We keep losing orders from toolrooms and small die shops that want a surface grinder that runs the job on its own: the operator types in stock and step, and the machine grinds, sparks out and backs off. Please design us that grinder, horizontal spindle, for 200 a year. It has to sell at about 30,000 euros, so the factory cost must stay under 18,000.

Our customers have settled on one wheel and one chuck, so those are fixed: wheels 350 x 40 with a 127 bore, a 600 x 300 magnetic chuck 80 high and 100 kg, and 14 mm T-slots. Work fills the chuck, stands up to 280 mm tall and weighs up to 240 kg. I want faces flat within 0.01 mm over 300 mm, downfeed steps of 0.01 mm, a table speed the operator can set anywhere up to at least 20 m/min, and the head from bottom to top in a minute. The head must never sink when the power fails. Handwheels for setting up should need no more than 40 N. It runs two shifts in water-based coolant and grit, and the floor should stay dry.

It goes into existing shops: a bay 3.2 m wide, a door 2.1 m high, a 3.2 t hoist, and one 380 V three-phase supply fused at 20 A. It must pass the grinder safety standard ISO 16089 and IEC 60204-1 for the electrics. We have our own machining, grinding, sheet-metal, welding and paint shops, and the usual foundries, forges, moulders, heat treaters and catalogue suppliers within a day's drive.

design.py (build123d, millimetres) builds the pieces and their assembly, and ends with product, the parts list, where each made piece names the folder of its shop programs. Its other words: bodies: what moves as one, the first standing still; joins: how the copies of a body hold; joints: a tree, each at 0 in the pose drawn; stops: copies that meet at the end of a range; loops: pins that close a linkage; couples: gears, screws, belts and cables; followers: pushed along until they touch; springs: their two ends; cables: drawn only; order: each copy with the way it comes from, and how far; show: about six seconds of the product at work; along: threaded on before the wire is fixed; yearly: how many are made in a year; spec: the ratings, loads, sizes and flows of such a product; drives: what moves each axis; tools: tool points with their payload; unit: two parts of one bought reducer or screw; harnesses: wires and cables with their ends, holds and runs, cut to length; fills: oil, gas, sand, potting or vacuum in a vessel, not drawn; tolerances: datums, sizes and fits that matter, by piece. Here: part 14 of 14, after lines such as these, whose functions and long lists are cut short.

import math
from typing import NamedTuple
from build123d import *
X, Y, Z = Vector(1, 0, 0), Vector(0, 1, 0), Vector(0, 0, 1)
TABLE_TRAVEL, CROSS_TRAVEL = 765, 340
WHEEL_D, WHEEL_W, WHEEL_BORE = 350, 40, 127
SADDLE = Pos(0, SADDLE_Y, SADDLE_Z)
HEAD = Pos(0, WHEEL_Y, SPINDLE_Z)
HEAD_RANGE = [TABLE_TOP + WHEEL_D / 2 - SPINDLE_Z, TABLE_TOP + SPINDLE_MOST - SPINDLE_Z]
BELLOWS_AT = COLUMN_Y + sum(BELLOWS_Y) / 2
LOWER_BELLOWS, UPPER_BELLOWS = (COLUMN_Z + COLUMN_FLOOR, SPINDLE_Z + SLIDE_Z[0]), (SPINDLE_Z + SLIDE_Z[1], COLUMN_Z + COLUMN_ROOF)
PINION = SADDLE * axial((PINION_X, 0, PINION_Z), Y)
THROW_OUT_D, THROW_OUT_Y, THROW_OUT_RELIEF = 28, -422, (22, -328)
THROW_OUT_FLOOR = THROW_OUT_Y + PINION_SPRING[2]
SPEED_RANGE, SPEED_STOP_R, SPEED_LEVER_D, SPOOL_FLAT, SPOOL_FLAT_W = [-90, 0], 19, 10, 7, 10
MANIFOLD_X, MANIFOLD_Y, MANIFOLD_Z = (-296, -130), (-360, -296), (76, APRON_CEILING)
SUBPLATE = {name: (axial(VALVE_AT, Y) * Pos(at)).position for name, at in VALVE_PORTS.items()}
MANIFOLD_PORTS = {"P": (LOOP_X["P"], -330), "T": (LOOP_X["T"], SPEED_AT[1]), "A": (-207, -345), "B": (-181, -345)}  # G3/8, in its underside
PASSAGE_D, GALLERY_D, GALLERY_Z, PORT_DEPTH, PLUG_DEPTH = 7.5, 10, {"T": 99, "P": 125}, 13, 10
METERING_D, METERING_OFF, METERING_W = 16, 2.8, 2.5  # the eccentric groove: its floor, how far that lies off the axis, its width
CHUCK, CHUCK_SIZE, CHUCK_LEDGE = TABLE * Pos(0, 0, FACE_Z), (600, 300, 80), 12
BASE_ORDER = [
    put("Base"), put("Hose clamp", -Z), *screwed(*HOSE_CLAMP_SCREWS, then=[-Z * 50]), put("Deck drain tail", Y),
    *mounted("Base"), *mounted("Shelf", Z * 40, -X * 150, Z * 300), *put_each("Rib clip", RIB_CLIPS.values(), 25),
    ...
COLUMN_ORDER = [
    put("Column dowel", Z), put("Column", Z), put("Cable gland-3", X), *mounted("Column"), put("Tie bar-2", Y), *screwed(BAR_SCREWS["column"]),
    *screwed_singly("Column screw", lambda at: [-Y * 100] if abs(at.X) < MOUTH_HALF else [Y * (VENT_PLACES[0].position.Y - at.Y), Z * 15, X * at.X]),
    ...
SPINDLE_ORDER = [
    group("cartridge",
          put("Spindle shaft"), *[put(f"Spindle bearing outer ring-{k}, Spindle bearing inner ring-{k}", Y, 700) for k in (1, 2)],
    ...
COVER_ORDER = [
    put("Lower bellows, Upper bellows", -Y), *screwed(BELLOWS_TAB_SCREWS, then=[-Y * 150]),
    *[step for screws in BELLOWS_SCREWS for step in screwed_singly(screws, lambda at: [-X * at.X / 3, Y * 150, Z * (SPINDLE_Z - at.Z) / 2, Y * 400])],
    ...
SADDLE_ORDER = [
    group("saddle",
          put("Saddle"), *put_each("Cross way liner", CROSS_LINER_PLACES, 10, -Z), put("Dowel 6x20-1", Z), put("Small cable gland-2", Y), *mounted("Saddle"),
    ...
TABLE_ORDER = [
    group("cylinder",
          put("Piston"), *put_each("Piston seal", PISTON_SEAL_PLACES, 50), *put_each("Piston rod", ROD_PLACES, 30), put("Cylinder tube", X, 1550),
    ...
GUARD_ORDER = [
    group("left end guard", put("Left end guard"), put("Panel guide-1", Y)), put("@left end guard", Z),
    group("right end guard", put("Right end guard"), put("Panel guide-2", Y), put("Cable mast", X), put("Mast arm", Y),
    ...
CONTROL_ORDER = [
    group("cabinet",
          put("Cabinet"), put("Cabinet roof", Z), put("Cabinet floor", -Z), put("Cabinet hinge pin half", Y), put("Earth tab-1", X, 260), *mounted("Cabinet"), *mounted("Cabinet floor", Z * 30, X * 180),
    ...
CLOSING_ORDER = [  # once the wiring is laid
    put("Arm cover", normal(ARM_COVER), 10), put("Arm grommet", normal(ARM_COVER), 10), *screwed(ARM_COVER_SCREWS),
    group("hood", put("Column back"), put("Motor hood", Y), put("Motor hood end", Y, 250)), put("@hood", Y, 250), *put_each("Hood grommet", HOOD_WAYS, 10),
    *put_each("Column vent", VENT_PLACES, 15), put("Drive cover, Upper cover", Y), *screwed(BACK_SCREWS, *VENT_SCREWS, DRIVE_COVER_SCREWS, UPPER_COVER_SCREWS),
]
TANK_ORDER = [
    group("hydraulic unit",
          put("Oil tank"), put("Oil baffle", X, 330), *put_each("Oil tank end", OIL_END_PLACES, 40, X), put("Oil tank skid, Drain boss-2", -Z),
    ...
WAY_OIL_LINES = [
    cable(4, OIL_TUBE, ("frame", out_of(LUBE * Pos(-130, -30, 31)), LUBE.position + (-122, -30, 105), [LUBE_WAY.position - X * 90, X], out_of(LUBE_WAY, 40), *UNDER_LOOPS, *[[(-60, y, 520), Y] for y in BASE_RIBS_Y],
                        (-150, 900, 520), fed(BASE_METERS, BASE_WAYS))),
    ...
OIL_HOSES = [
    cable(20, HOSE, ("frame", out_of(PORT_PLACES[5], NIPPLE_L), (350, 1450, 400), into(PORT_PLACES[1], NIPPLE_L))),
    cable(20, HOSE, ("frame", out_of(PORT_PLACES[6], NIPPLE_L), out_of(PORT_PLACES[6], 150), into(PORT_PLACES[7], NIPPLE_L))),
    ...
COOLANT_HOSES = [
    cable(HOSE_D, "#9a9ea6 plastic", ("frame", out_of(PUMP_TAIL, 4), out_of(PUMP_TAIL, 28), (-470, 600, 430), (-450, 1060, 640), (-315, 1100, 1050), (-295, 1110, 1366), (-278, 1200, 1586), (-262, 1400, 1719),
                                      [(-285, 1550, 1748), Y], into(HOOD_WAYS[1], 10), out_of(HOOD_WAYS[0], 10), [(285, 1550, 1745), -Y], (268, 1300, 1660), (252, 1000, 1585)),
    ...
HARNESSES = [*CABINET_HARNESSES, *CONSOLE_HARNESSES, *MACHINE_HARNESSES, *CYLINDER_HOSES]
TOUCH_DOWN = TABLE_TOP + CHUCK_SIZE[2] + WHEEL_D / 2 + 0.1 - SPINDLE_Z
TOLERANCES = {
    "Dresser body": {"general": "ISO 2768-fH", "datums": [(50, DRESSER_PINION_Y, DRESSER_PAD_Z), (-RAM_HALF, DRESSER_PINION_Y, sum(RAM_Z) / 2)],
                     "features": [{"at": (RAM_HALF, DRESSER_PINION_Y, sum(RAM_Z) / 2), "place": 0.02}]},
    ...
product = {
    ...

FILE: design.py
    "springs": [
        {"copy": "Pinion spring-1", "from": ["table handwheel", PINION.position + Y * THROW_OUT_Y], "to": ["saddle", PINION.position + Y * THROW_OUT_FLOOR]},
        {"copy": "Lower bellows-1", "from": ["frame", [0, BELLOWS_AT, LOWER_BELLOWS[0]]], "to": ["head", [0, BELLOWS_AT, LOWER_BELLOWS[1]]]},
        {"copy": "Upper bellows-1", "from": ["head", [0, BELLOWS_AT, UPPER_BELLOWS[0]]], "to": ["frame", [0, BELLOWS_AT, UPPER_BELLOWS[1]]]},
    ],
    "drives": [
        {"joint": "table traverse", "by": ["Cylinder tube-1", "Piston-1"], "rated": 2800, "peak": 3300, "speed": 417, "brake": False},  # 942 mm2 at 30 bar, 24 L/min
        {"joint": "cross feed", "by": ["Cross motor-1", "Cross motor shaft-1"], "rated": 4000, "peak": 6000, "speed": 16.5, "brake": False},
        {"joint": "downfeed", "by": ["Servo motor-1", "Servo motor shaft-1"], "rated": 12000, "peak": 30000, "speed": 8, "brake": True},
        {"joint": "spindle", "by": ["Spindle motor-1", "Spindle motor shaft-1"], "rated": 26, "peak": 60, "speed": 8700, "brake": False},
        {"joint": "oil pump", "by": ["Pump motor-1", "Pump motor shaft-1"], "rated": 14.7, "peak": 33, "speed": 8580, "brake": False},
    ],
    "tools": [{"on": "Magnetic chuck-1", "at": CHUCK.position + Z * CHUCK_SIZE[2], "payload_kg": 270}],
    "fills": [{"in": "Oil tank-1", "of": "mineral oil", "litres": 65}, {"in": "Coolant tank-1", "of": "water", "litres": 60}, {"in": "Worm case-1", "of": "mineral oil", "litres": 0.3}],
    "cables": [*WAY_OIL_LINES, *OIL_HOSES, *COOLANT_HOSES],
    "harnesses": HARNESSES,
    "order": [*BASE_ORDER, *SADDLE_ORDER, *TABLE_ORDER, *GUARD_ORDER, *COLUMN_ORDER, *SPINDLE_ORDER, *COVER_ORDER, *CONTROL_ORDER, *CLOSING_ORDER, *TANK_ORDER],
    "show": [
        {"move": {"downfeed": TOUCH_DOWN, "table traverse": -330, "cross feed": 90, "spindle": 720, "oil pump": 720}, "seconds": 1.5},
        {"move": {"table traverse": 270, "spindle": 1800, "oil pump": 1800}, "seconds": 1.5, "steady": True},
        {"move": {"cross feed": 30, "spindle": 2160, "oil pump": 2160}, "seconds": 0.5, "steady": True},
        {"move": {"table traverse": -330, "spindle": 3240, "oil pump": 3240}, "seconds": 1.5, "steady": True},
        {"move": {"downfeed": 150, "table traverse": 200, "cross feed": -40, "spindle": 3960, "oil pump": 3960}, "seconds": 1.5},
    ],
    "tolerances": TOLERANCES,
    "spec": {
        "grams": 2800000,
        "size": [None, None, 1900],
        "volts": 380,
        "watts": 6650,
        "work": [
            {"drive": "table traverse", "by": "fluid", "out": "table traverse", "travel": TABLE_TRAVEL, "newtons": 2800, "rated": 2826},
            {"drive": "cross motor", "by": "motor", "out": "cross feed", "travel": CROSS_TRAVEL, "newtons": 4000, "rated": 1900},
            {"drive": "worm", "by": "motor", "out": "downfeed", "travel": HEAD_RANGE[1] - HEAD_RANGE[0], "newtons": 12000, "rated": 2400},
        ],
        "loads": [
            {"in": "Cylinder tube-1", "bar": 90},  # in a cushion
            {"on": "Magnetic chuck-1", "newtons": 2650, "way": -Z, "at": CHUCK.position + Z * CHUCK_SIZE[2]},
            {"on": "Grinding wheel-1", "newtons": 450, "way": Z, "at": HEAD.position - Z * WHEEL_D / 2},  # three times the 150 N that 4 kW give at the rim
            {"joint": "spindle", "newton_metres": 26},
        ],
        "flows": [{"of": "mineral oil", "bar": 30, "in": SADDLE.position + SUBPLATE["T"] - Y * 3, "out": SADDLE.position + (*MANIFOLD_PORTS["T"], MANIFOLD_Z[0] + PORT_DEPTH + 3),
                   "open": {"speed lever": SPEED_RANGE[0]}, "shut": {"speed lever": 0}, "bore": METERING_W}],
        "mates": [["Table-1", "T-slot 14"], ["Wheel hub-1", "wheel arbor 127"], ["Wheelhead-1", "IEC 112 B5 bell"], ["Servo bell-1", "servo 80 input"], ["Cross nut bracket-1", "nut housing 25"],
                  ["Valve manifold-1", "NG6 subplate"]],
    },
}
